**Background**

A firm that rents equipment to injection moulding shops needs a swing-arm sprue picker. This is a small robot that stands on the press's fixed platen, reaches into the open mould, takes out the sprue with its runner and drops it beside the machine. Units move from press to press, are set up by whoever is on shift, run three shifts and get knocked about. It is a middle-priced product: cost matters, but so does a unit that is never sent back.

**Goals**

- Vertical stroke of 650 mm. The jaws end at least 150 mm above the platen's top when raised, and at least 420 mm below it when lowered.
- Payload of 2 kg.
- A horizontal stroke of at least 100 mm along the machine's axis, to close on the sprue and pull it free. The pick point can be set by hand anywhere from 200 to 350 mm in front of the mounting pattern's centre.
- Release on either side, at least 900 mm out from the middle of the mounting, at any height from 100 to 350 mm above the platen's top. The runner gets a quarter turn on the way.
- No more than 3 s in the mould at full stroke.
- Grips sprues 3 to 8 mm thick and reports a missed one.
- Turns aside by hand, without tools, for mould changes, and returns to the same place.

**Constraints**

- 300 units a year.
- Mounts on four M12 threads, 140 x 140 mm, with a footprint on the platen within 210 x 200 mm.
- No higher than 1,550 mm above the platen; no heavier than 50 kg.
- Supplies at the press: air at 0.5 to 0.8 MPa, and 230 V, of which it may draw 25 W.
- Press interface to EUROMAP 12.
- A raised arm must not fall into the mould when air or power fails.
- The air is oily and dusty.

## Design

**The load that sizes the frame**

The arm with wrist and gripper is estimated at 5.5 kg, so 7.5 kg moves with the payload. Stopping it from 1.5 m/s within 12 mm takes 8.4 J, plus 3.5 J from cylinder and weight at 0.5 MPa, or 5.1 J at 0.8 MPa. That is 12 to 13.6 J, or a mean of 1 to 1.13 kN; the absorber's peak is still to be measured. I design for 1,150 N, although with the full payload at the longest reach the arm is to be throttled to 1.2 m/s. With the arm at its longest reach, 535 mm from the column's axis, this puts 1,150 × 0.535 = 615 N·m on the frame.

**Decisions**

1. **Swing about a horizontal axis along the machine.** A beam turning about a vertical axis would have to be 900 mm long to release where the brief asks, and the same stop would load its root with 1,035 N·m. Tipping the arm sideways uses the arm's own length. The axis lies 580 mm above the platen, and the lowered tips reach 1,056 mm from it.

2. **One long arm, not a telescope.** A two-stage arm would be lower but needs a second guide and a drive between stages. A single 952 mm profile ends 1,400 mm up, which the height limit allows.

3. **Air for every powered motion.** Each axis only runs between two ends. Lifting 7.5 kg at 1.2 m/s takes 88 W, so motors would break the 25 W limit.

4. **A slotted crank sets side and angle.** A 50 x 150 mm cylinder turns the beam through an S355 plate with two arc slots. The arcs are centred on the cylinder's lower pivot, so moving the pin changes the angle (50 to 90°) or the side, but never the home position. At 90° the lever is 65 mm: 0.9 × 982 N × 0.065 m = 58 N·m at 0.5 MPa. Holding out the lowered arm asks 21 N·m for the payload and, by estimate, as much again for the arm. A 40 mm bore would give 37 N·m and fail.

5. **A 40 mm swing shaft in 42CrMo4.** The stop puts 1,150 × 0.461 = 530 N·m on the front journal, about 610 with the beam's weight, or 97 MPa. The stop loads the front 6008 bearing with about 5.2 kN, of 11.6 kN static.

6. **A beam of two rails and two shafts.** Extruded 6063 channels carry the bending; hardened 20 mm shafts, 152 mm apart, guide the carriage. Two dowels, 38 mm apart, join each rail to the root bracket. The stop loads each with 1,150 × 0.428 / 2 / 0.038 = 6.5 kN, too much to leave to the M6 screws' friction.

7. **Reach set by levers.** The bridge with the 20 x 120 mm kick cylinder and the rear stop slide on the shafts and clamp to the rail flanges. Both carry a shock absorber.

8. **Two short bushes against tilt.** They sit 100 mm apart on the far shaft. With the lowered jaws blocked, a kick at 0.5 MPa would load each with about 1,250 N away from the column (119 N) and 1,490 N toward it (141 N), of 1,370 static. A preset reducer plate under the kick's valve therefore holds its air to 0.35 MPa.

9. **Vertical axis.** A size 15 rail on the arm runs through two blocks in the carriage. A 25 mm cylinder lifts with 186 N against 74 N of weight. A clamped collar sets the depth.

10. **Two ways to keep the arm up.** Pilot check plates trap the air of vertical, swing, wrist and grip. A sprung pin also catches under the raised wrist plate. Its spring (65 to 80 N on 264 mm²) drives it in between 0.30 and 0.25 MPa; the loaded arm sinks only at 74 / 412 = 0.18 MPa.

11. **Wrist and gripper.** A 20 mm rack piston turns an 18-tooth pinion through 90° with 1.3 N·m. A 25 mm piston closes two toothed steel jaws. A magnetic switch on its cylinder reports jaws that shut on nothing.

12. **A foot that turns by hand.** One handle draws a disc down onto the swivel plate. With 200 N at 150 mm the M16 screw pulls about 9.4 kN, which holds 800 N·m over the 85 mm rim, against about 700 from stop and weight. An index pin at 73 mm takes the twist: 615 / 0.073 = 8.4 kN, or 107 MPa in a 10 mm pin. It drops in only at the working position; turned aside, the clamp holds.

**Bought parts, air and wiring**

Cylinders, valves, guides, bearings, absorbers, chain, switches and the 24 V supply are bought. The valves sit in a box on the column's far side, the board behind the near cover. A 32 mm conduit arches from the box to the carriage. Three tubes and one lead go on through the cable chain and down inside the arm.

**How the pieces are made, at 300 a year**

- Sand casting: foot (iron); column, root bracket and carriage (A356). Hollow or many-sided pieces, too few for dies.
- Extrusion: beam rails and arm, whose sections are constant.
- Milling from 6061: bridge, rear stop, end plate, and the wrist and gripper blocks.
- Turning: swing and wrist shafts, pins, discs and pistons. The guide shafts are cut from bought shafting.
- Laser, with folds where needed: covers, valve box, brackets, angle plate.
- Investment casting: the jaws, for their teeth and leaves.

**Assembly**

1. Foot, swivel plate, clamp disc, lock screw and index plunger.
2. Column; then supply, board, covers, regulator and valves.
3. Swing shaft with its bearings, crank and swing cylinder.
4. Root bracket and guide shafts; thread on rear stop, carriage and bridge; close with end plate and rails.
5. Levers and main cylinder.
6. Arm with rail and wrist, pushed up through the carriage; then the collar.
7. Gripper, drop lock, cable chain, tubes and leads.

For service, the gripper comes off with two set screws, once its tube and sensor are free, and the valve hood with four screws. Buttons on the check plates vent trapped air.

**Check against the brief**

The model that follows still lacks the retracting depth stop named below, which holds up its release.

- Stroke: met, 650 mm; tips 174 mm above and 476 mm below the platen's top.
- Payload: to be tested. Friction holds an estimated 80 N against 20 N of weight. A hard stop from 1.2 m/s asks 2 × 60 = 120 N besides the weight, so for smooth runners the stroke is throttled, at 2 kg to 0.7 m/s: 2 × 0.7² / 0.024 = 41 N, or 61 N with the weight.
- Horizontal stroke and pick point: met, 120 mm, and 175 to 390 mm with the full kick; the pull on the sprue is open, as the kick's air is reduced.
- Release: met at full stroke, on either side: 914 mm out and 52 mm up at 60°, 1,056 mm out and 580 mm up at 90°. Missed for shallow picks, as the collar shortens this reach too: at 310 mm of stroke it is 716 mm. The collar must stay at full stroke and meet, in the mould, a sprung and damped depth stop that stands on the carriage. A cylinder on the swing's outward air must draw this stop aside, so that every release has the full 650 mm.
- Quarter turn: met in angle, 14.1 mm of rack on a 9 mm pitch radius. With the arm level, 1.3 N·m turns 2 kg only up to about 65 mm off the wrist's axis; runners of that weight centred further out need a larger rack piston, so the buyer is to be asked for their shapes.
- Time in the mould: to be tested. Travel at the set speeds adds up to 1.5 s, or 1.7 s with the arm throttled to 1.2 m/s and 2.5 s at 0.7 m/s.
- Sprues: the jaws open 25 mm; grip and sensing to be tested.
- Turning aside: met, 90° without tools; the stop pin finds the working position again and the index pin holds it within its play, 0.17 × 415 / 73 = 1 mm at the jaws.
- Mounting, footprint and height: met, four 13.5 mm holes at 140 x 140 mm, 188 x 170 mm and 1,400 mm.
- Mass: about 43 kg by estimate; to be weighed.
- Power: the supply takes 100 to 240 V; the six coils that can be on together take 13.5 W; the total is to be measured.
- EUROMAP 12: wired to it, to be tested. The stop circuit has a single channel, so presses with newer two-channel interfaces are not served. Whether the buyer's customers run any is still to be asked; they would need a second stop channel.
- Falling arm: pressures as in 10; to be tested.
- Three-shift life in oily, dusty air, and knocks between presses: to be tested. The swing shaft's fatigue is to be worked out first, as its 1 mm fillet about doubles the 97 MPa.
- Cost: not costed; due before release, from quotes for 300 a year.

The weakest spot is the short bushes. A kick blocked at full depth would load them with 2,390 N at 0.8 MPa, and toward the column it would still be 9% over their rating at 0.5 MPa. The reducer's 0.35 MPa gives, even without friction in the 314 mm² piston, 314 × 0.35 × 1,056 / 100 = 1,160 N, or 85% of the rating; whether the 119 × 0.35 / 0.5 = 83 N then left away from the column pulls the sprue free is to be tested. The jaws' estimated 80 N would slip first, so a sprue that sticks harder needs a stronger grip, a higher kick pressure and larger bushes. These sums are for a kick that starts blocked; the load from jaws that strike the mould at 0.5 m/s must be worked out before release.

design.py (build123d, millimetres) builds the pieces and their assembly, and ends with product, the parts list, where each made piece names the folder of its shop programs. Its other words: bodies: what moves as one, the first standing still; joins: how the copies of a body hold; joints: a tree, each at 0 in the pose drawn; stops: copies that meet at the end of a range; loops: pins that close a linkage; couples: gears, screws, belts and cables; followers: pushed along until they touch; springs: their two ends; cables: drawn only; order: each copy with the way it comes from, and how far; show: about six seconds of the product at work; stands: false if it is held, hung or bolted down; mounted: what a wall, door or bench holds; along: threaded on before the wire is fixed; yearly: how many are made in a year; spec: the ratings, loads, sizes and flows of such a product; drives: what moves each axis; tools: tool points with their payload. Part 1 of 5:

FILE: design.py
"""Pneumatic swing-arm sprue picker, 650 mm stroke, for the fixed platen of an injection moulding machine.

X runs along the beam toward the column, Z is up, and the control cover faces -Y.
"""
import functools
import math
from collections import namedtuple

from build123d import *


X, Y, Z = Vector(1, 0, 0), Vector(0, 1, 0), Vector(0, 0, 1)
SIDES = (-1, 1)
CUT = Mode.SUBTRACT
FAR = 1000  # beyond any face of a casting

# Workshop standards
DRAFT = 1.2
SLOPE = math.tan(math.radians(DRAFT))
STOCK = 3  # on the machined faces of sand castings
LEAD_IN, FUNNEL = 0.5, 1
PRESS = 0.02  # seats for dowels and pressed bearings are so much under size
DOWEL_FLOAT = 0.5  # each way: of two dowels one locates, and the other only clocks, in a slot that points at the first
COARSE = {3: 0.5, 4: 0.7, 5: 0.8, 6: 1, 8: 1.25, 10: 1.5, 12: 1.75, 16: 2}
COUNTERSINK = 2.3  # ISO 10642, in diameters
CLEAR = {3: 3.4, 4: 4.5, 5: 5.5, 6: 6.6, 8: 9, 10: 11, 12: 13.5, 16: 17.5}
CAP_HEAD = {3: 5.5, 4: 7, 5: 8.5, 6: 10, 8: 13, 10: 16, 12: 18}  # ISO 4762
BUTTON_HEAD = {4: 7.6, 5: 9.5, 6: 10.5}  # ISO 7380
CLINCH = {3: (4.2, 6.3, 1.5), 4: (5.4, 7.9, 2)}  # self-clinching nuts: shank, body, height
G18, G14 = (9.73, 0.907), (13.16, 1.337)  # ISO 228 G1/8 and G1/4: diameter, pitch
AIR, AIR_MOST, KICK_AIR = 0.5, 0.8, 0.35  # MPa; a reducer holds the kick's
EFFICIENCY = 0.9  # of a piston, after the friction of its seals
SHIM = 1  # packs of 0.1 mm shims turn the swivel handle and the cylinder ports to their places

# Axes
SWIVEL_RANGE = 90
SWING_Z, SWING_RANGE = 580, 90
ARM_X = -325
KICK = 120
STROKE = 650
PLATE_Z = 448  # top of the wrist plate
WRIST_Z, WRIST_RANGE = 402, 90
JAW_Z = 222

# Foot and swivel; heights from the platen
FLANGE_X, FLANGE_HALF, FLANGE_R, FLANGE_T = (-112, 76), 85, (16, 36), 14
PLATEN_BOLTS = [(x, s * 70) for x in (-95, 45) for s in SIDES]  # platen pattern 140 x 140; the M12 bolts into the press are left out
BOND_AT = (-48, -70)  # takes the earth strap from the press
FOOT_HALF, FOOT_R, FOOT_WALL = (66, 52), 15, 8
DECK_Z, SWIVEL_Z, SWIVEL_T, RING_D = 118, 135, 11, 170
SPIGOT_D, SPIGOT_PLAY = 60, 0.08
COLUMN_Z = SWIVEL_Z + SWIVEL_T
SPIGOT_Z = COLUMN_Z - 0.5
FOOT_SEAT_Y, SEAT_Y, SEAT_HIGH = 56.5, 59.5, 8  # milled ledges: the foot's for ISO 7089 M12 washers, the column's for its screws
HANDLE_Z, HANDLE_D, HANDLE_X, HANDLE_TURN = 84, 12, (0, 160), 24
HANDLE_WINDOW = (72, 36)
DISC_D, DISC_T, DISC_SCREW = 86, 15, 21
STOP_PIN_R, STOP_PIN_ANGLE, STOP_PIN_D, STOP_TRACK = 52, 45, 10, 10.4
STOP_ARC = SWIVEL_RANGE - math.degrees((STOP_TRACK - STOP_PIN_D) / STOP_PIN_R)  # less the track's play, so that the stop lines up the index plunger
STOP_ARC_START = STOP_PIN_ANGLE - (SWIVEL_RANGE + STOP_ARC) / 2
INDEX_PIN_D, INDEX_TRAVEL, INDEX_THREAD, INDEX_LONG = 10, 10, 16, 22  # the pin holds the column against the stops of the swung-out arm
INDEX_Y, INDEX_HOLE, INDEX_NOTCH = 73, INDEX_PIN_D + 0.2, 30
COLUMN_BOLT = (26, 68)
COLUMN_BOLTS = [(sx * COLUMN_BOLT[0], sy * COLUMN_BOLT[1]) for sx in SIDES for sy in SIDES]
DRIVER_WAY = 12  # notches in the rim and the lower bar let a straight driver down to these screws
COLUMN_DOWEL, COLUMN_DOWEL_D, COLUMN_DOWEL_SEAT = 76, 6, 8

# Column and head; heights from the platen
COLUMN_HALF, COLUMN_R, COLUMN_WALL = (70, 55), 15, 7
COLUMN_SEAT_Z = COLUMN_Z + 13
INNER_Y = COLUMN_HALF[1] - COLUMN_WALL
HEAD_D, HEAD_HALF, HEAD_FACE = 130, 72, 74
BOSS_D, BOSS_INNER = 80, 52
RIM_HALF, RIM_Z, RIM_Y = 56, (228, 536), (-68, -57)
WINDOW_HALF, WINDOW_Z = 45, (240, 524)
PAD_HALF, PAD_Y, PAD_Z = 46, 58, (182, 322)  # carries the sockets and the regulator
BAR_Y, BAR_Z, BAR_HIGH = 67, (372, 488), (22, 34)  # two bars carry the valve box
GROMMET_AT = (22, 181)
PARKED_AT = (28, 547)  # the shipping lock screw is parked here in service
SHIPPING_LOCK, SHIPPING_SLOT = (-25, 37), (36, 11, 30)  # place from the swing axis; length, width, slant
SOCKET_X, SOCKET_Z = -26, (205, 245, 295)  # mains, press, pendant
SOCKET_THREADS = (16, 20, 16)
EARTH_AT = (28, 250)
SUPPLY_Z, SUPPLY_SIZE, SUPPLY_HOLES = 430, (78, 51, 28), 55
TRAY_SIZE, TRAY_SCREW = (76, 70, 3), 32
BOARD_SIZE, BOARD_Z, BOARD_HOLE_D, STANDOFF = (84, 232, 1.6), 380, 4.3, 40
BOARD_HOLES = [(s * 36, z - BOARD_Z) for z in (272, *BAR_Z) for s in SIDES]
BOARD_PLUGS = {"supply": (-22, 107), "stop": (13, -108), "press": (-35, -58), "press stop": (-35, -88), "pendant": (35, -88)}
COIL_PLUGS, SENSOR_PLUGS = [(-35, 78 - 9 * k) for k in range(9)], [(35, 62 - 16 * k) for k in range(4)]

# Control cover
COVER_T, COVER_Y = 1.2, -90
COVER_SCREW_Y, COVER_SCREW_Z = -62.5, (235, 529)
ROCKER_AT, ROCKER_CUT = (-15, 504), (22, 28.5)
FUSE_AT, STOP_AT, GRILLE_AT = (33, 504), (36, 455), (-15, 452)
COVER_STUD = (20, 262)  # earths the cover
GRILLE = ((10, 8), (22, 16))  # rings of slots: radius, count
GRILLE_SLOT, GRILLE_CORNERS = (9, 2.6), (40, 46)
SMALL_HOLE_D, SMALL_HOLES = 3, ((11, 521), (49, 484))

# Valve box and air service unit
BOX_HALF, BOX_Y, BOX_Z, BOX_T = 54, 185, (335, 628), 2
BOX_SHELF, BOX_KNEE, BOX_LIP = (135, 150), (366, 600), 98  # the lower and upper shelf's edge; where the cover's slopes begin
BOX_SCREW_Y, BOX_SCREW_Z, BOX_FIXING = 88, (410, 580), (14, 22)
BOX_GLAND, BOX_GROMMET, BOX_PORT = (20, 112), (-8, 108), 20
GLAND_THREAD, GLAND_HIGH, CONDUIT_D = 36, 38, 32
MANIFOLD_Z, MANIFOLD_SIZE, MANIFOLD_FIXING = 432, (92, 56, 25), (42, 18)
VALVE_X, VALVE_SIZE, VALVE_PORT, VALVE_FIXING = (-28.5, -9.5, 9.5, 28.5), (50, 18, 27), 9.5, (21, 5.5)
CHECK_T, DUMP_AT, LOOM_Z = 10, (-20, 548), 520
REGULATOR_AT, REGULATOR_NECK, REGULATOR_FIXING = (27, 92, 288), 28, (17, 308)

# Swing drive; sizes from the swing axis
BEARINGS = {"6205": (25, 52, 15, 33.6), "6200": (10, 30, 9, 16.4), "6001": (12, 28, 8, 17.1), "6901": (12, 24, 6, 15.8), "6008": (40, 68, 15, 49.2)}  # bore, outside, width, inner ring
PIVOT_DROP, SLOT_R, SLOT_END, SLOT_W, SLOT_BAND = 402, 332, 26.7, 10.5, 32  # the slots are arcs about the cylinder's pivot
PIN_LEAN = 12.8
NECK_ARC = 0.5  # the slot runs on by so much at each end, which stops the pin's neck at the 90 and the 50 degree setting
SLOT_START, SLOT_STOP = PIN_LEAN - NECK_ARC, SLOT_END + NECK_ARC
PIN_Y, PIN_Z = SLOT_R * math.sin(math.radians(PIN_LEAN)), SLOT_R * math.cos(math.radians(PIN_LEAN)) - PIVOT_DROP
ANGLE_X, ANGLE_T, ANGLE_HUB_R, ANGLE_FLARE = 78, 8, 46, (92, -68)
PIN_NECK, PIN_FLATS, CONE_BORE = (13, 7), 10.2, 10.2
SHAFT_COLLAR_D, SHAFT_SHOULDERS, SHAFT_WAIST, SHAFT_FILLET = 58, (48, 32), (38, 40), 1
HUB_X, HUB_R, HUB_LUG, HUB_SLIT = (ANGLE_X + ANGLE_T, 118), 44, (38, 56), 2
HUB_BORE, HUB_SPIGOT, HUB_CLAMP, HUB_SINK = 22, (40, 4), (104, 42), 10
HUB_SCREWS = [(33 * math.cos(math.radians(a)), 33 * math.sin(math.radians(a))) for a in (210, 270, 330)]
SWING_CYLINDER_X, STUD_X, STUD_BOSS_D = 116, 86, 38
STUD_COLLAR, STUD_FLATS = (30, 20.9), 27
EYE_D, EYE_W, EYE_SHANK = 40, 26, (28, 76)
Key = namedtuple("Key", "wide high long sunk hub x shaft")  # DIN 6885 A
ROOT_FIT = 0.05  # H7/s6: the root screw draws the bracket on, and friction carries the swing's torque
ROOT_KEY, HUB_KEY = Key(12, 8, 32, 5, 3.3, -101.5, 40), Key(6, 6, 28, 3.5, 2.8, 101, HUB_BORE)

# Air cylinders; the two small ones to ISO 6432
Ram = namedtuple("Ram", "bore stroke tube cap_d cap piston nose nose_long rod neck thread pitch thread_long port")
SWING_RAM = Ram(50, 150, 52.4, 55, 22, 18, 36, 14, 16, 20, 14, 1.5, 24, G14)
KICK_RAM = Ram(20, KICK, 21.3, 27, 17, 32, 22, 20, 8, 24, 8, 1.25, 20, G18)
MAIN_RAM = Ram(25, STROKE, 26.5, 30, 17, 30, 22, 22, 10, 28, 10, 1.25, 22, G18)
SWING_EYE = (18, 16, 12)  # rear eye: width, distance from the cap, bore
MAIN_PORT_TURN = -155  # of its rear port from its front one
TIE_Z, KICK_TIE_BACK = (135, 298, 618), 128
TIED_TUBE, TIED_KICK_TUBE = (ram.tube / 2 + 3.5 for ram in (MAIN_RAM, KICK_RAM))
ABSORBER_D, ABSORBER_LONG, ABSORBER_STROKE, ABSORBER_CAP = 14, 67, 12, 8

# Beam; heights from the swing axis
RAIL_X, RAIL_HALF, RAIL_FLANGE = (-674, -76), 28, 4
RAIL_LIP, RAIL_WEB, RAIL_EDGE, RAIL_CROWN, RAIL_SEAT = 98, 111, 115, 122, 116
RAIL_SKIM, RAIL_GAP = 0.5, 0.3  # milled off the flanges' insides; left between rail and end plate
RAIL_INNER = RAIL_HALF - RAIL_FLANGE
RAIL_SCREW_X, RAIL_SCREW_Z = (-664, -126, -88), 17
RAIL_DOWEL, RAIL_DOWEL_SUNK, RAIL_DOWEL_SEAT = (10, 20), 13, 8  # one between each pair of screws, blind in the rail
GUIDE_D, GUIDE_Y, GUIDE_X = 20, 76, (-660, -110)
ROOT_HUB, ROOT_BAR, ROOT_BOSS, ROOT_EAR, ROOT_EAR_Y, ROOT_BOSS_D = -100, -110, -122, -136, 56, 66
TENON_HALF, TENON_X, TENON_Y = RAIL_INNER - 0.5, -654, 58
END_X, END_NOTCH, END_BELLY, END_SCREW_X = -690, (38, -16), (30, 60, -40), -678
BRIDGE_X, BRIDGE_T, BRIDGE_HALF, STOP_X, STOP_INNER = ARM_X - 107, 24, 20, ARM_X + KICK + 7, 32
LEVER_Y, HEEL_Y, CLAMP_T, LEVER_TURNS = 93, (80, 87), 6, (90, 260, 200)
CLAMP_Y, FENCE_Y = RAIL_WEB - 1.5, HEEL_Y[0] - 0.2
SLIDE_TOP, SLIDE_BORE = RAIL_INNER - 0.1, 20.3  # eased, bridge and stop lie on the shafts, 0.25 under the flanges; clamped, they are clear of the shafts
KICK_ABSORBER_Y = -44
LIMIT_AT, LIMIT_LONG = (-98, -6), 45  # keeps the rear stop where the lowered arm clears the head

# Carriage; sizes from where the arm's axis crosses the swing axis
WALL_X, BLOCK_X, WEB_X, WEB_HALF = -50, -38, (-62, -39), 17
CARRIAGE_Z, CHEEK_Y, CHEEK_X, WALL_Y = (-75, 85), (-32, -23), -12, 22
EAR_Y, EARS = -34, (((36, 76), 8), ((-80, -56), 50))  # heights and rear end of the chain arm's and the lock plate's ear
BUSH_D, BUSH_LONG, BUSH_SPAN, BUSH_GROOVE, BUSH_ROOT, BUSH_X, HOUSING_D = 32, 80, 61, 1.6, 30.5, -48, 43
HOUSING_HALF = BUSH_SPAN / 2 - BUSH_GROOVE
# Two short bushes on the far shaft take the arm's tilt: at most 1160 N each, of 1370 static, with the reduced kick at full stroke
PAIR_X, PAIR_SPAN, SHORT_BUSH, PAIR_HOUSING_D, PAIR_HALF = -16, 100, 42, 47, 74.5
PAIR_CLIP, PAIR_GROOVE = (PAIR_SPAN + SHORT_BUSH) / 2, (33.7, 1.3)  # DIN 472 32 x 1.2
BLOCK_Z, BLOCK_PITCH, BLOCK_SIZE = (-50, 60), 26, (34, 39.4, 61.4)  # size 15 guide blocks
BLOCK_SCREW_X = BLOCK_X - 7.5
BLOCK_SCREWS = [(sy * BLOCK_PITCH / 2, z + sz * BLOCK_PITCH / 2) for z in BLOCK_Z for sy in SIDES for sz in SIDES]
KICK_SEAT_X, KICK_SEAT_D = -58, 26
KICK_JOINT_D, KICK_JOINT_LONG, KICK_JOINT_STUD, KICK_JOINT_SOCKET = 21, 27, 17, 11
MAIN_AT, MAIN_LUG_Z, MAIN_LUG_HALF = (-8, 41), (-50, -28), 18
DAMPER_AT, DAMPER_LUG = (-38, 31), (11.5, 25)
CARRIAGE_GLAND, GLAND_PLATE_T, GLAND_SCREW = (-19, 85), 3, (-44, 0)
CHAIN_ARM_T, CHAIN_ARM_BEND, CHAIN_ARM_SCREWS = 5, 7.5, ((-12, 66), (-24, 46))
LOCK_T, LOCK_X, LOCK_Z, LOCK_STROKE, SENSOR_Y, SENSOR_Z = 5, 32, -150, 12, -23, -124
LOCK_SCREWS = ((20, -68), (42, -68))
LOCK_BORE, LOCK_PIN_D, LOCK_SPRING = 20, 8, (65, 80)  # N, out and drawn back: on fading air the pin is out by 0.25 MPa, and the loaded arm sinks at 0.18

# Arm; heights from the wrist plate
ARM_SIZE, ARM_VOID, ARM_PORT = (20, 40, 952), (-3, 7, 10), 15
ARM_HALF = ARM_SIZE[0] / 2
TRACK_W, TRACK_WAIST, TRACK_START, TRACK_SINK = 15, 11, 8, 5.3  # size 15 profile rail
TRACK_SCREW_Z = list(range(30, ARM_SIZE[2], 60))
PLUG_D, PLUG_Z = 12, 290
EXIT_D, TUBE_EXIT_Z, ENTRY_D, TUBE_ENTRY_Z = 14, 34, 18, 632
COLLAR_Z, COLLAR_HIGH, COLLAR_X, COLLAR_Y, COLLAR_RAISE = 568, 36, (-45, -11.5), (-22, 16), 340
COLLAR_STRIKER, COLLAR_SCREW_X, COLLAR_SCREW_Z, COLLAR_HEEL = (-28, 38), -31, 12, 3
COLLAR_FRONT, HOOK_X, HOOK_Y = -ARM_HALF - TRACK_W - 0.2, (-20.1, -18.7), TRACK_WAIST / 2 + 0.3  # the hook reaches into the rail's waist
COLLAR_SET = STROKE - COLLAR_RAISE  # the stroke that the collar allows as drawn
TOP_SCREW_Z = COLLAR_Z + COLLAR_HIGH + COLLAR_RAISE + CAP_HEAD[4] / 2  # its head keeps the collar on the rail
WRIST_PLATE_T, PLATE_EDGE_Y, TARGET_Y = 12, -23, -15
CATCH_Y, RAMP_Y, RAMP_ANGLE = PLATE_EDGE_Y - 5, PLATE_EDGE_Y + 0.5, 30  # the drop lock's pin ends at the plate's edge, and only this catch stands over it
WRIST_SCREWS, WRIST_DOWELS, WRIST_DOWEL = [(11.5, s * 15.5) for s in SIDES], [(-17, s * 15) for s in SIDES], (4, 12)  # the screws go in from below

# Cable chain; heights from the swing axis
LINK_PITCH, LINK_WIDE, LINK_THICK, LINK_TURN = 32, 35, 22, 30
LINKS_HELD, LINKS_UP, LINKS_FREE = 3, 11, 17  # in the post; straight above it as drawn; all that can bend
CHAIN_R = LINK_PITCH / 2 / math.sin(math.radians(LINK_TURN / 2))
CHAIN_X, CHAIN_IN_Y, CHAIN_TOP = 32, -6, 660
CHAIN_OUT_Y, CHAIN_FOOT = CHAIN_IN_Y - 2 * CHAIN_R, CHAIN_TOP - LINKS_UP * LINK_PITCH
CHAIN_END = CHAIN_FOOT - LINKS_HELD * LINK_PITCH
TONGUE_HOLE = (7, -24)
POST_T, POST_HALF, POST_LEG, POST_Z, POST_SCREW_Z = 2, 19.5, 22, (125, 317), (137, 165)
POST_Y = CHAIN_OUT_Y - LINK_THICK / 2
POST_SCREW_Y, POST_X = POST_Y + 14, CHAIN_X - POST_HALF - POST_T
BRACKET_Z, BRACKET_X, BRACKET_SCREW_Z = (647, 777), 63, (665, 735)  # from the wrist plate
TIE_SLOT, TIE_SLOT_W = ((36, 748), (53, 748), (53, 765)), 4.5  # takes a tie round the tubes

# Wrist; heights from the rack's axis
MODULE, TEETH, BACKLASH, PINION_HALF = 1, 18, 0.08, 8
PITCH_R = MODULE * TEETH / 2
RACK_X, RACK_STROKE = -10, PITCH_R * math.radians(WRIST_RANGE)
# The rack goes in with one seal and is pushed through until the other can be fitted outside, so neither crosses the pinion's window
RACK_HALF, RACK_FLAT, RACK_SEAL = 35.5, 26, 32.5
RACK_GAPS = [RACK_STROKE / 2 + k * math.pi * MODULE for k in range(-6, 2)]
PISTON_D, PISTON_PLAY = 20, 0.08
SEAL_CORD, SEAL_WIDE, STATIC_GLAND, MOVING_GLAND = 2, 2.6, 1.65, 1.75  # O-rings, squeezed by 17 and 12 %
BARREL_D, BARREL_HALF, CAP_T, CAP_SEAL = 40, 48, 6, -2.6
CAP_RECESS = (12, 0.5)  # lets the air behind the seated piston
CAP_SPIGOT = round(BARREL_HALF - RACK_HALF - RACK_STROKE / 2, 1)
CAP_SCREWS = [(15.5 * math.cos(math.radians(a)), 15.5 * math.sin(math.radians(a))) for a in (60, 180, 300)]
WRIST_BLOCK, WRIST_NOSE, WRIST_BOTTOM = (-23, 22, 23), 17, -26
WRIST_TOP = PLATE_Z - WRIST_PLATE_T - WRIST_Z
WRIST_LIP, SHAFT_END, SHAFT_FLAT = WRIST_BOTTOM + 3, -54, (5, 2, 17)
PINION_ROOM = 26  # the lower bearing drops through it to its seat

# Gripper; heights from the jaws' pivot
GRIPPER_HALF, HOLDER_Z, GRIPPER_TOP = (15, 19), (-8, 52.5, 60), 144
GRIP_BORE, GRIP_BORE_TOP, GRIP_PORT_Z, GRIP_DUCT_Y, GRIP_SPIGOT, SET_SCREW_Z = 25, 120, 123, 9.5, 3.5, (131, 139)
SEAL_LEAD, SEAL_LEAD_ANGLE, SEAL_LEAD_BLEND = 1.5, 20, 2  # the bore's lead-in for the piston's O-ring, to ISO 3601-2
GRIP_VENT_D, GRIP_VENT_Y = 2, 7.5  # the spring's room breathes through the end cover, so that the O-ring passes no port going in
STEM_D, CROSS_D, CROSS_Z, GRIP_STROKE, PIVOT_D = 10, 5, 46, 24, 5
GRIP_PISTON_Z, GRIP_SEAL, MAGNET_Z, MAGNET_SIZE = 109, 112.5, 116, (12, 20, 3)
JAW_OPEN, JAW_LONG, JAW_HALF, JAW_HUB, JAW_TAIL = 15, 48, 11, 7, 11
JAW_LEAVES = ((8.2, JAW_HALF), (-8, -5.2))  # one on each side of the stem, so that the jaws put no twist on the piston
JAW_NECK, TOOTH_PITCH, TOOTH_HIGH, TOOTH_ROWS = JAW_HUB + 4, 3, 0.9, (6, 7)  # teeth along and across the finger
FORK_HALF = JAW_HALF + 0.2
# On a 6 mm sprue the slots lie 24 degrees off the stem: at 0.5 MPa each jaw presses with 125 N, or 80 N after all friction
JAW_SLOT = [(0, CROSS_Z - GRIP_STROKE), (-CROSS_Z * math.sin(math.radians(JAW_OPEN)), CROSS_Z * math.cos(math.radians(JAW_OPEN)))]
SPRING_D, SPRING_WIRE, SPRING_COILS, SPRING_FREE = 23, 1.6, 7.5, 77.5  # 29 N open and 51 N shut, against the seal's 10 N
SPRING_FITTED = GRIP_PISTON_Z - HOLDER_Z[2] - GRIP_SPIGOT
T_MOUTH, T_WIDE, T_LIP, T_DEEP = 5, 6.5, 1.5, 4.7  # the usual T-slot for cylinder switches
T_SLOTS = ((Vector(-8.5, GRIPPER_HALF[1], 0), Y), (Vector(-GRIPPER_HALF[0], -13, 0), -X))  # middle of the mouth, and the way it faces
SWITCH_Z, SWITCH_LONG, SWITCH_SCREW = 88, 24, 9  # slid until it switches 0.5 before the piston's end; a 2 mm runner stops the piston 1.1 before it


# ---------------------------------------------------------------- Features

Bore = namedtuple("Bore", "kind d depth at way through pitch")
DowelSlot = namedtuple("DowelSlot", "d depth at way play")


def drilled(d, depth, way, *spots, through=True):
    return [Bore("drilled", d, depth, Vector(p), way, through, 0) for p in spots]


def sunk(d, depth, way, *spots):
    """Counterbores and spot faces."""
    return [Bore("sunk", d, depth, Vector(p), way, False, 0) for p in spots]


def countersunk(d, depth, way, *spots):
    """Clearance holes for screws of size d."""
    return [Bore("countersunk", d, depth, Vector(p), way, True, 0) for p in spots]


def funnelled(d, depth, way, *spots):
    """Holes whose countersunk mouth leads a sprung pin in."""
    return [Bore("funnelled", d, depth, Vector(p), way, True, 0) for p in spots]


def reamed(d, depth, way, *spots, through=True):
    return [Bore("reamed", d, depth, Vector(p), way, through, 0) for p in spots]


def bored(d, depth, way, *spots, through=False):
    """H7 seats with a lead-in."""
    return [Bore("bored", d, depth, Vector(p), way, through, 0) for p in spots]


def tapped(d, depth, way, *spots, through=False, pitch=None):
    return [Bore("tapped", d, depth, Vector(p), way, through, pitch or COARSE[d]) for p in spots]


def pilot(hole):
    """Diameter and depth of the drill that goes ahead of a tap, countersink or reamer."""
    if hole.kind == "tapped":
        return round(hole.d - hole.pitch + 0.01, 1), hole.depth + 3 * hole.pitch
    if hole.kind == "countersunk":
        return CLEAR[hole.d], hole.depth
    return (round(20 * hole.d - 3) / 20, hole.depth + 1) if hole.kind == "reamed" else (hole.d, hole.depth)


def at(point, way=Z, across=None):
    """A place whose Z points along way."""
    return Location(Plane(origin=point, z_dir=way, x_dir=across or (Y if abs(way.X) > 0.9 else X)))


def polar(radius, angle):
    return radius * math.cos(math.radians(angle)), radius * math.sin(math.radians(angle))


def both(half, middle=0):
    return middle - half, middle + half


def block(xs, ys, zs, mode=Mode.ADD):
    with Locations((min(xs), min(ys), min(zs))):
        Box(abs(xs[1] - xs[0]), abs(ys[1] - ys[0]), abs(zs[1] - zs[0]), align=Align.MIN, mode=mode)


def rod(d, start, way, length, mode=Mode.ADD):
    with Locations(at(start, way)):
        Cylinder(d / 2, length, align=(Align.CENTER, Align.CENTER, Align.MIN), mode=mode)


def disc(d, z0, z1, mode=Mode.ADD):
    rod(d, (0, 0, z0), Z, z1 - z0, mode)


def hexagon(flats, z0, z1, mode=Mode.ADD):
    with BuildSketch(Plane.XY.offset(z0)) as sketch:
        RegularPolygon(flats / 2, 6, major_radius=False)
    extrude(sketch.sketch, z1 - z0, mode=mode)


def outline(plane, *corners):
    """A sketch through corners (u, v), or (u, v, radius) where one is rounded."""
    points = [c[:2] for c in corners]
    if sum(a[0] * b[1] - a[1] * b[0] for a, b in zip(points, points[1:] + points[:1])) < 0:
        points.reverse()
    with BuildSketch(plane) as sketch:
        Polygon(*points, align=None)
        for u, v, radius in (c for c in corners if len(c) > 2 and c[2]):
            fillet(sketch.vertices().sort_by_distance((u, v, 0))[0], radius)
    return sketch.sketch


def oblong(plane, us, vs, radius=0):
    return outline(plane, (us[0], vs[0], radius), (us[1], vs[0], radius), (us[1], vs[1], radius), (us[0], vs[1], radius))


def circle(plane, d, centre=(0, 0)):
    with BuildSketch(plane) as sketch:
        with Locations(centre):
            Circle(d / 2)
    return sketch.sketch


def mirrored(*corners):
    """The corners, and the same again on the other side of u = 0."""
    return [*corners, *((-c[0], *c[1:]) for c in reversed(corners))]


def across_y(y):
    """The XZ plane at y; it faces -Y."""
    return Plane.XZ.offset(-y)


def crowned(xs, half, radii, z):
    """A plan whose front and rear lean away from the parting at y = 0."""
    lean = half * SLOPE
    front, rear = xs[0] + lean, xs[1] - lean
    return outline(Plane.XY.offset(z), (xs[0], 0, 100), (front, -half, radii[0]), (rear, -half, radii[1]), (xs[1], 0, 100), (rear, half, radii[1]), (front, half, radii[0]))


def ridged(z0, z1, half):
    """Trims a flange to z0 and z1 at its rim, with draft from the parting at y = 0."""
    rise, past = half * SLOPE, 2 * half
    extrude(outline(Plane.YZ, (0, z0 - rise, 100), (past, z0 + rise), (past, z1 - rise), (0, z1 + rise, 100), (-past, z1 - rise), (-past, z0 + rise)), FAR, both=True, mode=Mode.INTERSECT)


def drafted(sketch, amount, taper=DRAFT):
    """Raises a sketch from its plane, with draft."""
    plane = Plane(sketch.face())
    raised = Solid.extrude_taper(plane.to_local_coords(sketch.face()), Z * abs(amount), taper).moved(plane.location)
    add(raised if amount > 0 else raised.mirror(plane))


def stepped(start, *steps, edge=LEAD_IN):
    """The contour (diameter, z) of steps (diameter, end), with every outside edge chamfered."""
    points, sizes = [], [0, *(d for d, _ in steps), 0]
    for (d, end), before, after in zip(steps, sizes, sizes[2:]):
        first, last = min(edge, (d - before) / 2), min(edge, (d - after) / 2)
        points += [(d - 2 * first, start), (d, start + edge)] if first > 0 else [(d, start)]
        points += [(d, end - edge), (d - 2 * last, end)] if last > 0 else [(d, end)]
        start = end
    return [p for p, q in zip(points, [(0, 0), *points]) if math.dist(p, q) > 1e-6]


def turned(contour, grooves=()):
    """Revolves a contour about Z and sinks grooves (root diameter, from, to) into it."""
    revolve(outline(Plane.XZ, (0, contour[0][1]), *((d / 2, z) for d, z in contour), (0, contour[-1][1])), Axis.Z)
    for root, z0, z1 in grooves:
        revolve(oblong(Plane.XZ, (root / 2, root), (z0, z1)), Axis.Z, mode=CUT)


def drill(holes):
    """Cuts a list of holes; blind ones end in the drill's point."""
    tools = []
    for hole in holes:
        r, (small, deep) = hole.d / 2, pilot(hole)
        lead = {"bored": LEAD_IN, "funnelled": FUNNEL}.get(hole.kind)
        side = [(r + lead, 0), (r, lead), (r, hole.depth)] if lead else [(r, 0), (r, hole.depth)]
        if hole.kind == "countersunk":
            side = [(COUNTERSINK * r, 0), (small / 2, COUNTERSINK * r - small / 2), (small / 2, deep), (0, deep)]
        elif hole.through or hole.kind in ("sunk", "bored"):
            side += [(0, hole.depth)]
        elif hole.kind == "reamed":
            side = [(r, 0), (r, deep), (0, deep + 0.3 * small)]
        else:
            side += [(small / 2, hole.depth), (small / 2, deep)] * (deep > hole.depth) + [(0, deep + 0.3 * small)]
        section = outline(Plane.XZ, (0, 0), *side).face()
        tools.append(Solid.revolve(section, 360, Axis.Z).moved(at(hole.at, hole.way)))
    add(tools, mode=CUT)


def cut_dowel_slot(slot):
    """A blind seat as wide as its dowel, drawn out each way by the play, with a lead-in."""
    with BuildSketch(Plane(slot.at, x_dir=slot.play, z_dir=slot.way)) as seat:
        SlotCenterToCenter(2 * slot.play.length, slot.d)
    extrude(seat.sketch, slot.depth, mode=CUT)
    chamfer(edges(Select.LAST).group_by(Axis(slot.at, slot.way))[0], LEAD_IN)


def flange(plane, t, start, end, corners, angle=90, radius=None):
    """Bends a flange up from the edge of a sheet that lies on plane, left of start to end; the inside radius is t unless given.
    The flange's corners are measured along that edge from start, and out from the end of the bend."""
    a, b, up = plane.from_local_coords(start), plane.from_local_coords(end), plane.z_dir
    along = (b - a).normalized()
    hinge = Axis(a + up * (t + (radius or t)), -along)
    revolve(Face(Wire.make_polygon([a, b, b + up * t, a + up * t])), hinge, angle)
    flat = outline(Plane(a + up * t, x_dir=along, z_dir=-up), *corners)
    extrude(flat.face().rotate(hinge, angle), t)


def leaf(long, high, radius=2):
    """The corners of a plain flange."""
    return [(0, 0), (long, 0), (long, high, radius), (0, high, radius)]


# ---------------------------------------------------------------- Foot and swivel

SPIGOT = [(SPIGOT_D - SPIGOT_PLAY, SWIVEL_Z), (SPIGOT_D - SPIGOT_PLAY, SPIGOT_Z - LEAD_IN), (SPIGOT_D - SPIGOT_PLAY - 2 * LEAD_IN, SPIGOT_Z)]
FOOT_HOLES = [
    *drilled(CLEAR[12], FLANGE_T, Z, *((x, y, 0) for x, y in PLATEN_BOLTS)),
    *drilled(10, FLANGE_T + 3, Z, (-94, 33, 0)),  # for a dowel, set once the beam is lined up with the press
    *tapped(8, FLANGE_T + 3, Z, (*BOND_AT, 0), through=True),
    *sunk(34, 3, Z, (0, 0, DECK_Z - 3)),
    *tapped(6, 13, -Z, *((s * DISC_SCREW, 0, SPIGOT_Z) for s in SIDES)),
    *reamed(STOP_PIN_D - PRESS, 10, -Z, (*polar(STOP_PIN_R, STOP_PIN_ANGLE), SWIVEL_Z), through=False),
    *funnelled(INDEX_HOLE, SWIVEL_Z - DECK_Z + 1, -Z, (0, INDEX_Y, SWIVEL_Z)),
]


def foot_room(past=10):
    """The cored room, open below and to the rear"""
    with BuildPart() as room:
        extrude(crowned(both(FOOT_HALF[0] - FOOT_WALL), FOOT_HALF[1] - FOOT_WALL, (8, 8), -past - 5), DECK_Z + past + 10)
        ridged(-past, DECK_Z - 3, FOOT_HALF[1] - FOOT_WALL)
        fillet([e for e in room.edges() if e.bounding_box().min.Z > DECK_Z - 5 and e.length < 2 * (FOOT_HALF[0] - FOOT_WALL) - 5], 4)
        wide, high = HANDLE_WINDOW[0] / 2, HANDLE_WINDOW[1] / 2
        mouth = [(0, -high - wide * SLOPE), (wide, -high, 8), (wide, high, 8), (0, high + wide * SLOPE), (-wide, high, 8), (-wide, -high, 8)]
        extrude(outline(Plane.YZ.shift_origin((0, 0, HANDLE_Z)), *mouth), FOOT_HALF[0] + past)
    return room.part


@functools.cache
def foot_casting():
    """The foot's outside as cast."""
    with BuildPart() as deck:
        disc(RING_D, DECK_Z - 5, SWIVEL_Z + 10)
        ridged(DECK_Z, SWIVEL_Z + STOCK, RING_D / 2)
    with BuildPart() as spigot:
        disc(SPIGOT_D + 2 * STOCK, DECK_Z, SPIGOT_Z + 10)
        ridged(DECK_Z + 5, SPIGOT_Z + STOCK, SPIGOT_D / 2)
    with BuildPart() as foot:
        extrude(crowned(FLANGE_X, FLANGE_HALF, FLANGE_R, -10), FLANGE_T + 20)
        ridged(-STOCK, FLANGE_T + 1.6, FLANGE_HALF)
        fillet([e for e in foot.edges() if e.bounding_box().min.Z > FLANGE_T and e.length < FLANGE_X[1] - FLANGE_X[0] - 5], 3.5)
        extrude(crowned(both(FOOT_HALF[0]), FOOT_HALF[1], (FOOT_R, FOOT_R), 5), DECK_Z)
        fillet(foot.edges(Select.NEW), 6)
        add(deck.part)
        fillet(foot.edges(Select.NEW), 4)
        add(spigot.part)
        fillet(foot.edges(Select.NEW), 3)
    return foot.part


def make_foot():
    with BuildPart() as foot:
        add(foot_casting())
        add(foot_room(), mode=CUT)
        block(both(FAR), both(FAR), (0, SWIVEL_Z), Mode.INTERSECT)
        turned(SPIGOT)
        disc(CLEAR[16], 0, SPIGOT_Z, CUT)
        for side in SIDES:
            block(both(FAR), (side * FOOT_SEAT_Y, side * FAR), (FLANGE_T, FLANGE_T + SEAT_HIGH), CUT)
        drill(FOOT_HOLES)
    return foot.part


SWIVEL_PLATE = stepped(0, (RING_D, SWIVEL_T))
SWIVEL_PLATE_HOLES = [
    *tapped(10, SWIVEL_T, -Z, *((x, y, SWIVEL_T) for x, y in COLUMN_BOLTS), through=True),
    *tapped(INDEX_THREAD, SWIVEL_T, -Z, (0, INDEX_Y, SWIVEL_T), through=True, pitch=1.5),
    *reamed(COLUMN_DOWEL_D - PRESS, SWIVEL_T, -Z, *((s * COLUMN_DOWEL, 0, SWIVEL_T) for s in SIDES)),
]


def make_swivel_plate():
    with BuildPart() as plate:
        turned(SWIVEL_PLATE)
        with BuildSketch():  # the stop pin's track
            with BuildLine(mode=Mode.PRIVATE):
                track = CenterArc((0, 0), STOP_PIN_R, STOP_ARC_START, STOP_ARC)
            SlotArc(track, STOP_TRACK)
        extrude(amount=SWIVEL_T, mode=CUT)
        drill(SWIVEL_PLATE_HOLES + bored(SPIGOT_D, SWIVEL_T, Z, (0, 0, 0)))
    return plate.part


CLAMP_DISC = stepped(0, (DISC_D, DISC_T))
CLAMP_DISC_HOLES = [*tapped(16, DISC_T, -Z, (0, 0, DISC_T), through=True), *drilled(8.2, DISC_T, -Z, *((s * DISC_SCREW, 0, DISC_T) for s in SIDES))]


def make_clamp_disc():
    """Drawn down onto the swivel plate by the lock screw"""
    with BuildPart() as clamp:
        turned(CLAMP_DISC)
        drill(CLAMP_DISC_HOLES)
    return clamp.part


LOCK_SCREW_Z = DECK_Z - SHIM - 3
LOCK_SCREW = stepped(HANDLE_Z - 12 - LOCK_SCREW_Z, (28, 0), (16, 50), edge=1.3)
LOCK_SCREW_GROOVES = [(13, 0, 4)]
LOCK_SCREW_HOLES = [*bored(HANDLE_D, 14, -X, (14, 0, HANDLE_Z - LOCK_SCREW_Z)), *tapped(10, 14, -X, (0, 0, HANDLE_Z - LOCK_SCREW_Z), through=True)]


def make_lock_screw():
    with BuildPart() as screw:
        turned(LOCK_SCREW, LOCK_SCREW_GROOVES)
        drill(LOCK_SCREW_HOLES)
    return screw.part


LOCK_HANDLE = stepped(HANDLE_X[0] - HANDLE_X[1], (HANDLE_D, 0), (10, 13), edge=1)
LOCK_HANDLE_GROOVES = [(7.8, 0, 3)]


def make_lock_handle():
    """Its full shank bears in the screw's head; the thread only keeps it in."""
    with BuildPart() as handle:
        turned(LOCK_HANDLE, LOCK_HANDLE_GROOVES)
    return handle.part


# ---------------------------------------------------------------- Column, head and covers

FRONT_BEARING, SWING_BEARING = BEARINGS["6008"], BEARINGS["6205"]
CIRCLIP_X, CIRCLIP_GROOVE = HEAD_FACE - SWING_BEARING[2], (55, 2.15)  # DIN 472 52 x 2
BOX_FIXINGS = [(s * x, z) for x, z in zip(BOX_FIXING, BAR_Z) for s in SIDES]
REGULATOR_FIXINGS = [(REGULATOR_AT[0] + s * REGULATOR_FIXING[0], REGULATOR_FIXING[1]) for s in SIDES]
REAR_LEAD_IN = bored(SWING_BEARING[1] - PRESS, 1, -X, (HEAD_FACE, 0, SWING_Z))
COLUMN_SLOT = DowelSlot(COLUMN_DOWEL_D, COLUMN_DOWEL_SEAT, Vector(COLUMN_DOWEL, 0, COLUMN_Z), Z, X * DOWEL_FLOAT)
COLUMN_HOLES = [
    *drilled(CLEAR[10], COLUMN_SEAT_Z - COLUMN_Z, Z, *((x, y, COLUMN_Z) for x, y in COLUMN_BOLTS)),
    *reamed(COLUMN_DOWEL_D, COLUMN_DOWEL_SEAT, Z, (-COLUMN_DOWEL, 0, COLUMN_Z), through=False),
    *bored(FRONT_BEARING[1] - PRESS, FRONT_BEARING[2], X, (-HEAD_FACE, 0, SWING_Z)),
    *bored(SWING_BEARING[1] - PRESS, 2 * HEAD_FACE, X, (-HEAD_FACE, 0, SWING_Z), through=True),
    *drilled(25, COLUMN_WALL + 1, X, (-COLUMN_HALF[0], *GROMMET_AT)),
    *tapped(8, 11, X, (-HEAD_HALF, SHIPPING_LOCK[0], SWING_Z + SHIPPING_LOCK[1]), through=True),
    *tapped(16, STUD_X - COLUMN_HALF[0] + COLUMN_WALL + 0.5, -X, (STUD_X, 0, SWING_Z - PIVOT_DROP), through=True),
    *(h for s in SIDES for h in tapped(4, 8, X * -s, *((s * RIM_HALF, COVER_SCREW_Y, z) for z in COVER_SCREW_Z))),
    *sunk(14, 7, Y, (PARKED_AT[0], -COLUMN_HALF[1] - 6.5, PARKED_AT[1])),
    *tapped(8, 10, Y, (PARKED_AT[0], 0.5 - COLUMN_HALF[1], PARKED_AT[1]), through=True),
    *tapped(5, 11, -Y, *((x, BAR_Y, z) for x, z in BOX_FIXINGS)),
    *drilled(BOX_PORT, BAR_Y - INNER_Y, -Y, (0, BAR_Y, BAR_Z[1])),
    *tapped(4, BAR_Y - INNER_Y, -Y, *((x, BAR_Y, BOARD_Z + z) for x, z in BOARD_HOLES[2:]), through=True),
    *tapped(4, PAD_Y - INNER_Y, -Y, *((x, PAD_Y, BOARD_Z + z) for x, z in BOARD_HOLES[:2]), through=True),
    *tapped(4, PAD_Y - INNER_Y, -Y, *((x, PAD_Y, z) for x, z in (EARTH_AT, *REGULATOR_FIXINGS)), through=True),
    *(h for d, z in zip(SOCKET_THREADS, SOCKET_Z) for h in tapped(d, PAD_Y - INNER_Y, -Y, (SOCKET_X, PAD_Y, z), through=True, pitch=1.5)),
    *tapped(4, COLUMN_WALL, -Y, *((x, COLUMN_HALF[1], SUPPLY_Z) for x in both(TRAY_SCREW)), through=True),
]


def head_barrel(d, half, z=SWING_Z):
    """A barrel along X whose ends lean away from the parting."""
    with BuildPart() as barrel:
        rod(d, (-half - 5, 0, z), X, 2 * half + 10)
        extrude(crowned(both(half), d, (0, 0), z - d), 2 * d, mode=Mode.INTERSECT)
    return barrel.part


def column_room(past=10):
    """The cored room, open below, to the control cover and along the swing axis"""
    inner = COLUMN_HALF[0] - COLUMN_WALL
    with BuildPart() as room:
        extrude(crowned(both(inner), INNER_Y, (8, 8), COLUMN_Z - past - 5), SWING_Z - COLUMN_Z + past + 10)
        ridged(COLUMN_Z - past, SWING_Z - 10, INNER_Y)
        add(head_barrel(HEAD_D - 2 * COLUMN_WALL, inner + 1))
        for side in SIDES:
            with BuildPart(mode=CUT):
                rod(BOSS_D, (0, 0, SWING_Z), X * side, HEAD_HALF)
                extrude(crowned(both(BOSS_INNER), BOSS_D, (0, 0), SWING_Z - BOSS_D), 2 * BOSS_D, mode=CUT)
        for bearing, half in ((FRONT_BEARING, Keep.BOTTOM), (SWING_BEARING, Keep.TOP)):
            add(head_barrel(bearing[1] - 2 * STOCK, HEAD_FACE + past).split(Plane.YZ, half))
        extrude(oblong(across_y(4 - INNER_Y), both(WINDOW_HALF), WINDOW_Z, 8), 4 - INNER_Y - RIM_Y[0] + STOCK)
    return room.part


@functools.cache
def column_casting():
    """The outside of column and head as cast."""
    wall_y = COLUMN_HALF[1]
    with BuildPart() as head:
        add(head_barrel(HEAD_D, HEAD_HALF))
        fillet(head.edges().filter_by(GeomType.LINE, reverse=True), 5)
    with BuildPart() as boss:
        add(head_barrel(STUD_BOSS_D, STUD_X + STOCK, SWING_Z - PIVOT_DROP))
        split(bisect_by=Plane.YZ)
    with BuildPart() as column:
        disc(RING_D, COLUMN_Z - 10, COLUMN_SEAT_Z + 10)
        ridged(COLUMN_Z - STOCK, COLUMN_SEAT_Z + 1.6, RING_D / 2)
        extrude(crowned(both(COLUMN_HALF[0]), wall_y, (COLUMN_R, COLUMN_R), COLUMN_Z), SWING_Z - COLUMN_Z)
        fillet(column.edges(Select.NEW), 3)
        add([head.part, boss.part, head_barrel(BOSS_D, HEAD_FACE + STOCK)])
        drafted(oblong(across_y(-INNER_Y), both(RIM_HALF + 2), (RIM_Z[0] - 2, RIM_Z[1] + 2), 4), -RIM_Y[0] + STOCK - INNER_Y)
        drafted(oblong(across_y(wall_y - 1), both(PAD_HALF + 4), PAD_Z, 6), wall_y - 1 - PAD_Y - STOCK, taper=10)
        for z, high in zip(BAR_Z, BAR_HIGH):
            drafted(oblong(across_y(wall_y - 1), both(PAD_HALF), both(high / 2, z), 6), wall_y - 1 - BAR_Y - STOCK, taper=5)
    return column.part


def make_column():
    with BuildPart() as skim:
        block(both(FAR), (RIM_Y[1], -FAR), (RIM_Z[0] - 5, RIM_Z[1] + 5))
        extrude(oblong(across_y(RIM_Y[1]), both(RIM_HALF), RIM_Z, 3), RIM_Y[1] - RIM_Y[0], mode=CUT)
    with BuildPart() as column:
        add(column_casting())
        add([column_room(), skim.part], mode=CUT)
        block(both(FAR), both(FAR), (0, COLUMN_Z), CUT)
        block((STUD_X, FAR), both(FAR), (0, FAR), CUT)
        block(both(FAR), (PAD_Y, FAR), (PAD_Z[0] - 5, PAD_Z[1] + 5), CUT)
        block(both(FAR), (BAR_Y, FAR), (PAD_Z[1], FAR), CUT)
        for side in SIDES:
            block(both(FAR), (side * SEAT_Y, side * FAR), (COLUMN_SEAT_Z, COLUMN_SEAT_Z + SEAT_HIGH), CUT)
            block((side * HEAD_FACE, side * FAR), both(FAR), both(HEAD_D / 2, SWING_Z), CUT)
        for x, y in COLUMN_BOLTS:
            block(both(DRIVER_WAY / 2, x), both(DRIVER_WAY / 2, y), (COLUMN_SEAT_Z, BAR_Z[0] + BAR_HIGH[0]), CUT)
        rod(CIRCLIP_GROOVE[0], (CIRCLIP_X, 0, SWING_Z), -X, CIRCLIP_GROOVE[1], CUT)
        with BuildSketch(Plane.XY.offset(COLUMN_Z)):  # clears the index plunger
            SlotCenterPoint((0, INDEX_Y + 20), (0, INDEX_Y), INDEX_NOTCH)
        extrude(amount=COLUMN_SEAT_Z - COLUMN_Z + 4, mode=CUT)
        cut_dowel_slot(COLUMN_SLOT)
        drill(COLUMN_HOLES)
        drill(REAR_LEAD_IN)
    return column.part


def make_control_cover():
    """A tray that slips over the column's rim; its face lies on y = 0, its middle at z = 0."""
    t, middle, tall = COVER_T, sum(RIM_Z) / 2, (RIM_Z[1] - RIM_Z[0]) / 2
    wide, high, deep, notch = RIM_HALF - t, tall - 0.7, RIM_Y[1] - COVER_Y - 0.5 - 2 * t, 1
    plane = Plane(origin=(0, 0, 0), x_dir=X, z_dir=Y)
    with BuildPart() as cover:
        extrude(oblong(plane, both(wide), both(high - notch)), t)
        extrude(oblong(plane, both(wide - notch), both(high)), t)
        for s in SIDES:
            flange(plane, t, (s * wide, -s * (high - notch)), (s * wide, s * (high - notch)), leaf(2 * (high - notch), deep, 1))
            flange(plane, t, (s * (wide - notch), s * high), (-s * (wide - notch), s * high), leaf(2 * (wide - notch), deep, 1))
        with BuildSketch(Plane.XZ.shift_origin((0, 0, -middle))):
            with Locations(ROCKER_AT):
                Rectangle(*ROCKER_CUT)
            with Locations(FUSE_AT):
                Circle(6.1)
            with Locations(STOP_AT):
                Circle(8.1)
            with Locations(COVER_STUD):
                Circle(2)
            with Locations(*SMALL_HOLES):
                Circle(SMALL_HOLE_D / 2)
            with Locations(GRILLE_AT):  # the buzzer's grille
                Circle(2)
                with GridLocations(*GRILLE_CORNERS, 2, 2):
                    Circle(SMALL_HOLE_D / 2)
                for radius, count in GRILLE:
                    with PolarLocations(radius, count):
                        SlotOverall(*GRILLE_SLOT)
        extrude(amount=-t, mode=CUT)
        drill(drilled(CLEAR[4], 2 * (RIM_HALF + t), X, *((-RIM_HALF - t, COVER_SCREW_Y - COVER_Y, z - middle) for z in COVER_SCREW_Z)))
    return cover.part


BOX_MIDDLE = sum(BOX_Z) / 2
MANIFOLD_FIXINGS = [(s * MANIFOLD_FIXING[0], MANIFOLD_Z + s * MANIFOLD_FIXING[1]) for s in SIDES]
DUMP_FIXINGS = [(DUMP_AT[0] + s * VALVE_FIXING[0], DUMP_AT[1] - s * VALVE_FIXING[1]) for s in SIDES]
VALVE_BASE_HOLES = [
    *drilled(CLINCH[4][0], BOX_T, Y, *((x, 0, z - BOX_MIDDLE) for x, z in MANIFOLD_FIXINGS)),
    *drilled(CLINCH[3][0], BOX_T, Y, *((x, 0, z - BOX_MIDDLE) for x, z in DUMP_FIXINGS)),
    *(h for s in SIDES for h in drilled(CLINCH[4][0], BOX_T, X * -s, *((s * BOX_HALF, BOX_SCREW_Y - BAR_Y, z - BOX_MIDDLE) for z in BOX_SCREW_Z))),
]

def make_valve_base():
    """The back, shelves and lips of the valve box; its back lies on y = 0, its middle at z = 0."""
    t = BOX_T
    wide, high = BOX_HALF - 2 * t, (BOX_Z[1] - BOX_Z[0]) / 2 - 2 * t
    plane = Plane(origin=(0, 0, 0), x_dir=X, z_dir=Y)
    with BuildPart() as base:
        extrude(oblong(plane, both(wide), both(high - t)), t)
        extrude(oblong(plane, both(wide - t), both(high)), t)
        for s, shelf in zip((1, -1), BOX_SHELF):
            long, deep = 2 * (wide - t), shelf - BAR_Y - 2 * t
            flange(plane, t, (s * wide, -s * (high - t)), (s * wide, s * (high - t)), leaf(2 * (high - t), BOX_LIP - BAR_Y - 2 * t))
            flange(plane, t, (s * (wide - t), s * high), (-s * (wide - t), s * high), [(0, 0), (long, 0), (long + 5.5, 5.5), (long + 5.5, deep), (-5.5, deep), (-5.5, 5.5)])
        drill([
            *VALVE_BASE_HOLES,
            *drilled(CLEAR[5], t, Y, *((x, 0, z - BOX_MIDDLE) for x, z in BOX_FIXINGS)),
            *drilled(BOX_PORT + 4, t, Y, (0, 0, BAR_Z[1] - BOX_MIDDLE)),
            *drilled(GLAND_THREAD + 0.5, t, -Z, (BOX_GLAND[0], BOX_GLAND[1] - BAR_Y, BOX_Z[1] - BOX_MIDDLE)),
            *drilled(25, t, Z, (BOX_GROMMET[0], BOX_GROMMET[1] - BAR_Y, BOX_Z[0] - BOX_MIDDLE)),
        ])
    return base.part


def make_valve_cover():
    """The hood of the valve box; its outer face lies on y = 0."""
    t, wide = COVER_T, BOX_HALF - COVER_T
    low, high = (z - BOX_MIDDLE for z in BOX_KNEE)
    long, deep = high - low - 2 * t, BOX_Y - BAR_Y - 2 * t - 1
    slopes = [(abs(z - knee), BOX_Y - shelf - 2) for z, knee, shelf in zip(BOX_Z, BOX_KNEE, BOX_SHELF)]
    with BuildPart() as cover:
        extrude(oblong(Plane.XZ, both(wide), (low + t, high - t)), t)
        extrude(oblong(Plane.XZ, both(wide - t), (low, high)), t)
        for s, ends, (first, last) in ((1, (low + t, high - t), slopes), (-1, (high - t, low + t), slopes[::-1])):
            before, after = -first[0] - t, long + last[0] + t
            flange(Plane.XZ, t, (s * wide, ends[0]), (s * wide, ends[1]), [(0, 0), (long, 0), (after, last[1] - 2), (after, deep, 2), (before, deep, 2), (before, first[1] - 2)])
        for s, z, (run, rise) in zip(SIDES, (low, high), slopes):
            flange(Plane.XZ, t, (s * (wide - t), z), (-s * (wide - t), z), leaf(2 * (wide - t), round(math.hypot(run, rise)) - 2, 1), round(math.degrees(math.atan2(rise, run))))
        drill(drilled(5, 2 * (BOX_HALF + t), X, *((-BOX_HALF - t, BOX_SCREW_Y - BOX_Y, z - BOX_MIDDLE) for z in BOX_SCREW_Z)))
    return cover.part


def make_regulator_bracket():
    """An angle whose shelf's underside is z = 0, about the regulator's neck"""
    t, wide, back, up = BOX_T, REGULATOR_FIXING[0] + 6, PAD_Y - REGULATOR_AT[1], REGULATOR_FIXING[1] - REGULATOR_AT[2]
    with BuildPart() as bracket:
        extrude(outline(Plane.XY, *mirrored((wide, back + 2 * t), (wide, 21, 10))), t)
        flange(Plane.XY, t, (-wide, back + 2 * t), (wide, back + 2 * t), leaf(2 * wide, up + 3, 4))
        drill(drilled(REGULATOR_NECK + 0.5, t, Z, (0, 0, 0)) + drilled(CLEAR[4], t, Y, *((s * REGULATOR_FIXING[0], back, up) for s in SIDES)))
    return bracket.part


SUPPLY_TRAY_HOLES = countersunk(3, TRAY_SIZE[2], Z, *((0, y, 0) for y in both(SUPPLY_HOLES / 2)))


def make_supply_tray():
    """Carries the power supply, which so comes out through the control window"""
    wide, high, t = TRAY_SIZE
    with BuildPart() as tray:
        extrude(oblong(Plane.XY, both(wide / 2), both(high / 2), 5), t)
        drill(SUPPLY_TRAY_HOLES + drilled(CLEAR[4], t, Z, *((x, 0, 0) for x in both(TRAY_SCREW))))
    return tray.part


def make_main_board():
    """Processor, twelve relays, two force-guided ones, eight optocoupler inputs and the buzzer"""
    with BuildPart() as board:
        extrude(oblong(Plane.XY, both(BOARD_SIZE[0] / 2), both(BOARD_SIZE[1] / 2)), BOARD_SIZE[2])
        drill(drilled(BOARD_HOLE_D, BOARD_SIZE[2], Z, *((x, y, 0) for x, y in BOARD_HOLES)))
    return board.part


# ---------------------------------------------------------------- Swing drive

COLLAR_FACE = RAIL_X[1] - 6
HUB_FACE = HUB_X[0] - HUB_SPIGOT[1]
JOURNAL = (FRONT_BEARING[0] + PRESS / 2, -HEAD_FACE)  # the corner of greatest moment
SWING_SHAFT = stepped(ROOT_BOSS + 1, (ROOT_KEY.shaft + ROOT_FIT, COLLAR_FACE), (SHAFT_COLLAR_D, RAIL_X[1]), (SHAFT_SHOULDERS[0], -HEAD_FACE), (JOURNAL[0], 1 - CIRCLIP_X),
                      SHAFT_WAIST, (SHAFT_SHOULDERS[1], CIRCLIP_X), (SWING_BEARING[0], HUB_FACE), (HUB_BORE - 0.02, HUB_X[1]))
SWING_SHAFT_HOLES = tapped(16, 30, Z, (0, 0, ROOT_BOSS + 1))


def make_swing_shaft():
    """Along Z, with its keyways toward +Y; a stop at the longest reach, 610 N m, bends the front journal by 97 MPa"""
    with BuildPart() as shaft:
        turned(SWING_SHAFT)
        fillet(shaft.edges().filter_by(GeomType.CIRCLE).filter_by_position(Axis.Z, *both(0.1, JOURNAL[1])).sort_by(SortBy.RADIUS)[0], SHAFT_FILLET)
        for key in (ROOT_KEY, HUB_KEY):
            with BuildSketch(across_y(key.shaft / 2)):
                with Locations((0, key.x)):
                    SlotOverall(key.long, key.wide, rotation=90)
            extrude(amount=key.sunk, both=True, mode=CUT)
        drill(SWING_SHAFT_HOLES)
    return shaft.part


END_WASHER_T = 12
END_WASHER = stepped(0, (SHAFT_COLLAR_D, END_WASHER_T))


def make_end_washer():
    """With 60 kN from the M16 screw it holds the root bracket on the shaft's collar up to 650 N m"""
    with BuildPart() as washer:
        turned(END_WASHER)
        disc(CLEAR[16], 0, END_WASHER_T, CUT)
    return washer.part


HUB_LONG, HUB_CLAMP_X = HUB_X[1] - HUB_X[0], HUB_CLAMP[0] - HUB_X[0]
SWING_HUB_HOLES = [
    *bored(HUB_BORE, HUB_LONG + HUB_SPIGOT[1], X, (-HUB_SPIGOT[1], 0, 0), through=True),
    *drilled(CLEAR[8], HUB_LONG, X, *((0, y, z) for y, z in HUB_SCREWS)),
    *sunk(14, HUB_SINK, -X, *((HUB_LONG, y, z) for y, z in HUB_SCREWS)),
    *sunk(14, 8, Y, (HUB_CLAMP_X, -HUB_LUG[0], HUB_CLAMP[1])),
    *sunk(CLEAR[8], HUB_LUG[0], Y, (HUB_CLAMP_X, -HUB_LUG[0], HUB_CLAMP[1])),
    *tapped(8, 22, Y, (HUB_CLAMP_X, HUB_SLIT / 2, HUB_CLAMP[1])),
]


def make_swing_hub():
    """Slit and keyed; the angle plate lies against x = 0."""
    with BuildPart() as hub:
        with BuildSketch(Plane.YZ) as section:
            Circle(HUB_R)
            RectangleRounded(2 * HUB_LUG[0], HUB_LUG[1], 6, align=(Align.CENTER, Align.MIN))
            fillet(section.vertices().filter_by(lambda v: 1 < v.Y < HUB_R), 12)
        extrude(amount=HUB_LONG)
        rod(HUB_SPIGOT[0], (0, 0, 0), -X, HUB_SPIGOT[1])
        block(both(FAR), both(HUB_SLIT / 2), (0, FAR), CUT)
        block(both(FAR), both(HUB_KEY.wide / 2), (0, -HUB_BORE / 2 - HUB_KEY.hub), CUT)
        drill(SWING_HUB_HOLES)
    return hub.part


ANGLE_PLATE_HOLES = tapped(8, ANGLE_T, -X, *((ANGLE_T, y, z) for y, z in HUB_SCREWS), through=True)


def make_angle_plate():
    """The crank of the swing: the slot that the pin stands in sets the side, and its place there the angle."""
    with BuildPart() as plate:
        with BuildSketch(Plane.YZ) as blank:
            with BuildLine(mode=Mode.PRIVATE):
                track = CenterArc((0, -PIVOT_DROP), SLOT_R, 90 - SLOT_END, 2 * SLOT_END)
            SlotArc(track, SLOT_BAND)
            with BuildSketch():
                Polygon(*mirrored((ANGLE_FLARE[0], -SLOT_R / 3), ANGLE_FLARE, polar(ANGLE_HUB_R, 30)), align=None)
                with Locations((0, -PIVOT_DROP)):
                    Circle(SLOT_R, mode=CUT)
            Circle(ANGLE_HUB_R)
            fillet([blank.vertices().sort_by_distance((s * ANGLE_FLARE[0], ANGLE_FLARE[1], 0))[0] for s in SIDES], 50)
            for side in SIDES:
                with BuildLine(mode=Mode.PRIVATE):
                    setting = CenterArc((0, -PIVOT_DROP), SLOT_R, 90 + side * SLOT_START, side * (SLOT_STOP - SLOT_START))
                SlotArc(setting, SLOT_W, mode=CUT)
        extrude(amount=ANGLE_T)
        drill(ANGLE_PLATE_HOLES + drilled(HUB_SPIGOT[0] + 0.3, ANGLE_T, X, (0, 0, 0)))
    return plate.part


CONE_LONG = SWING_CYLINDER_X - BEARINGS["6200"][2] - HUB_X[0]
PIN_GRIP = ANGLE_T + CONE_LONG + 2 * BEARINGS["6200"][2]
ANGLE_PIN = stepped(-5, (24, 0), PIN_NECK, (10, PIN_GRIP + 16), edge=0.9)


def make_angle_pin():
    """Its flats ride in the slot, so that one spanner sets it."""
    with BuildPart() as pin:
        turned(ANGLE_PIN)
        for side in SIDES:
            block(both(FAR), (side * PIN_FLATS / 2, side * FAR), (0, PIN_NECK[1]), CUT)
    return pin.part


PIN_CONE = [(29, 0), (30, 0.5), (30, 3), (16, CONE_LONG)]


def make_pin_cone():
    with BuildPart() as cone:
        turned(PIN_CONE)
        disc(CONE_BORE, 0, CONE_LONG, CUT)
    return cone.part


EYE_GROOVE = (31.4, 1.3)  # DIN 472 30 x 1.2
ROD_EYE_HOLES = [
    *bored(BEARINGS["6200"][1], EYE_W / 2 + BEARINGS["6200"][2], -X, (EYE_W / 2, 0, 0)),
    *drilled(24, EYE_W, -X, (EYE_W / 2, 0, 0)),
    *tapped(SWING_RAM.thread, 20, Z, (0, 0, -EYE_SHANK[1]), pitch=SWING_RAM.pitch),
]
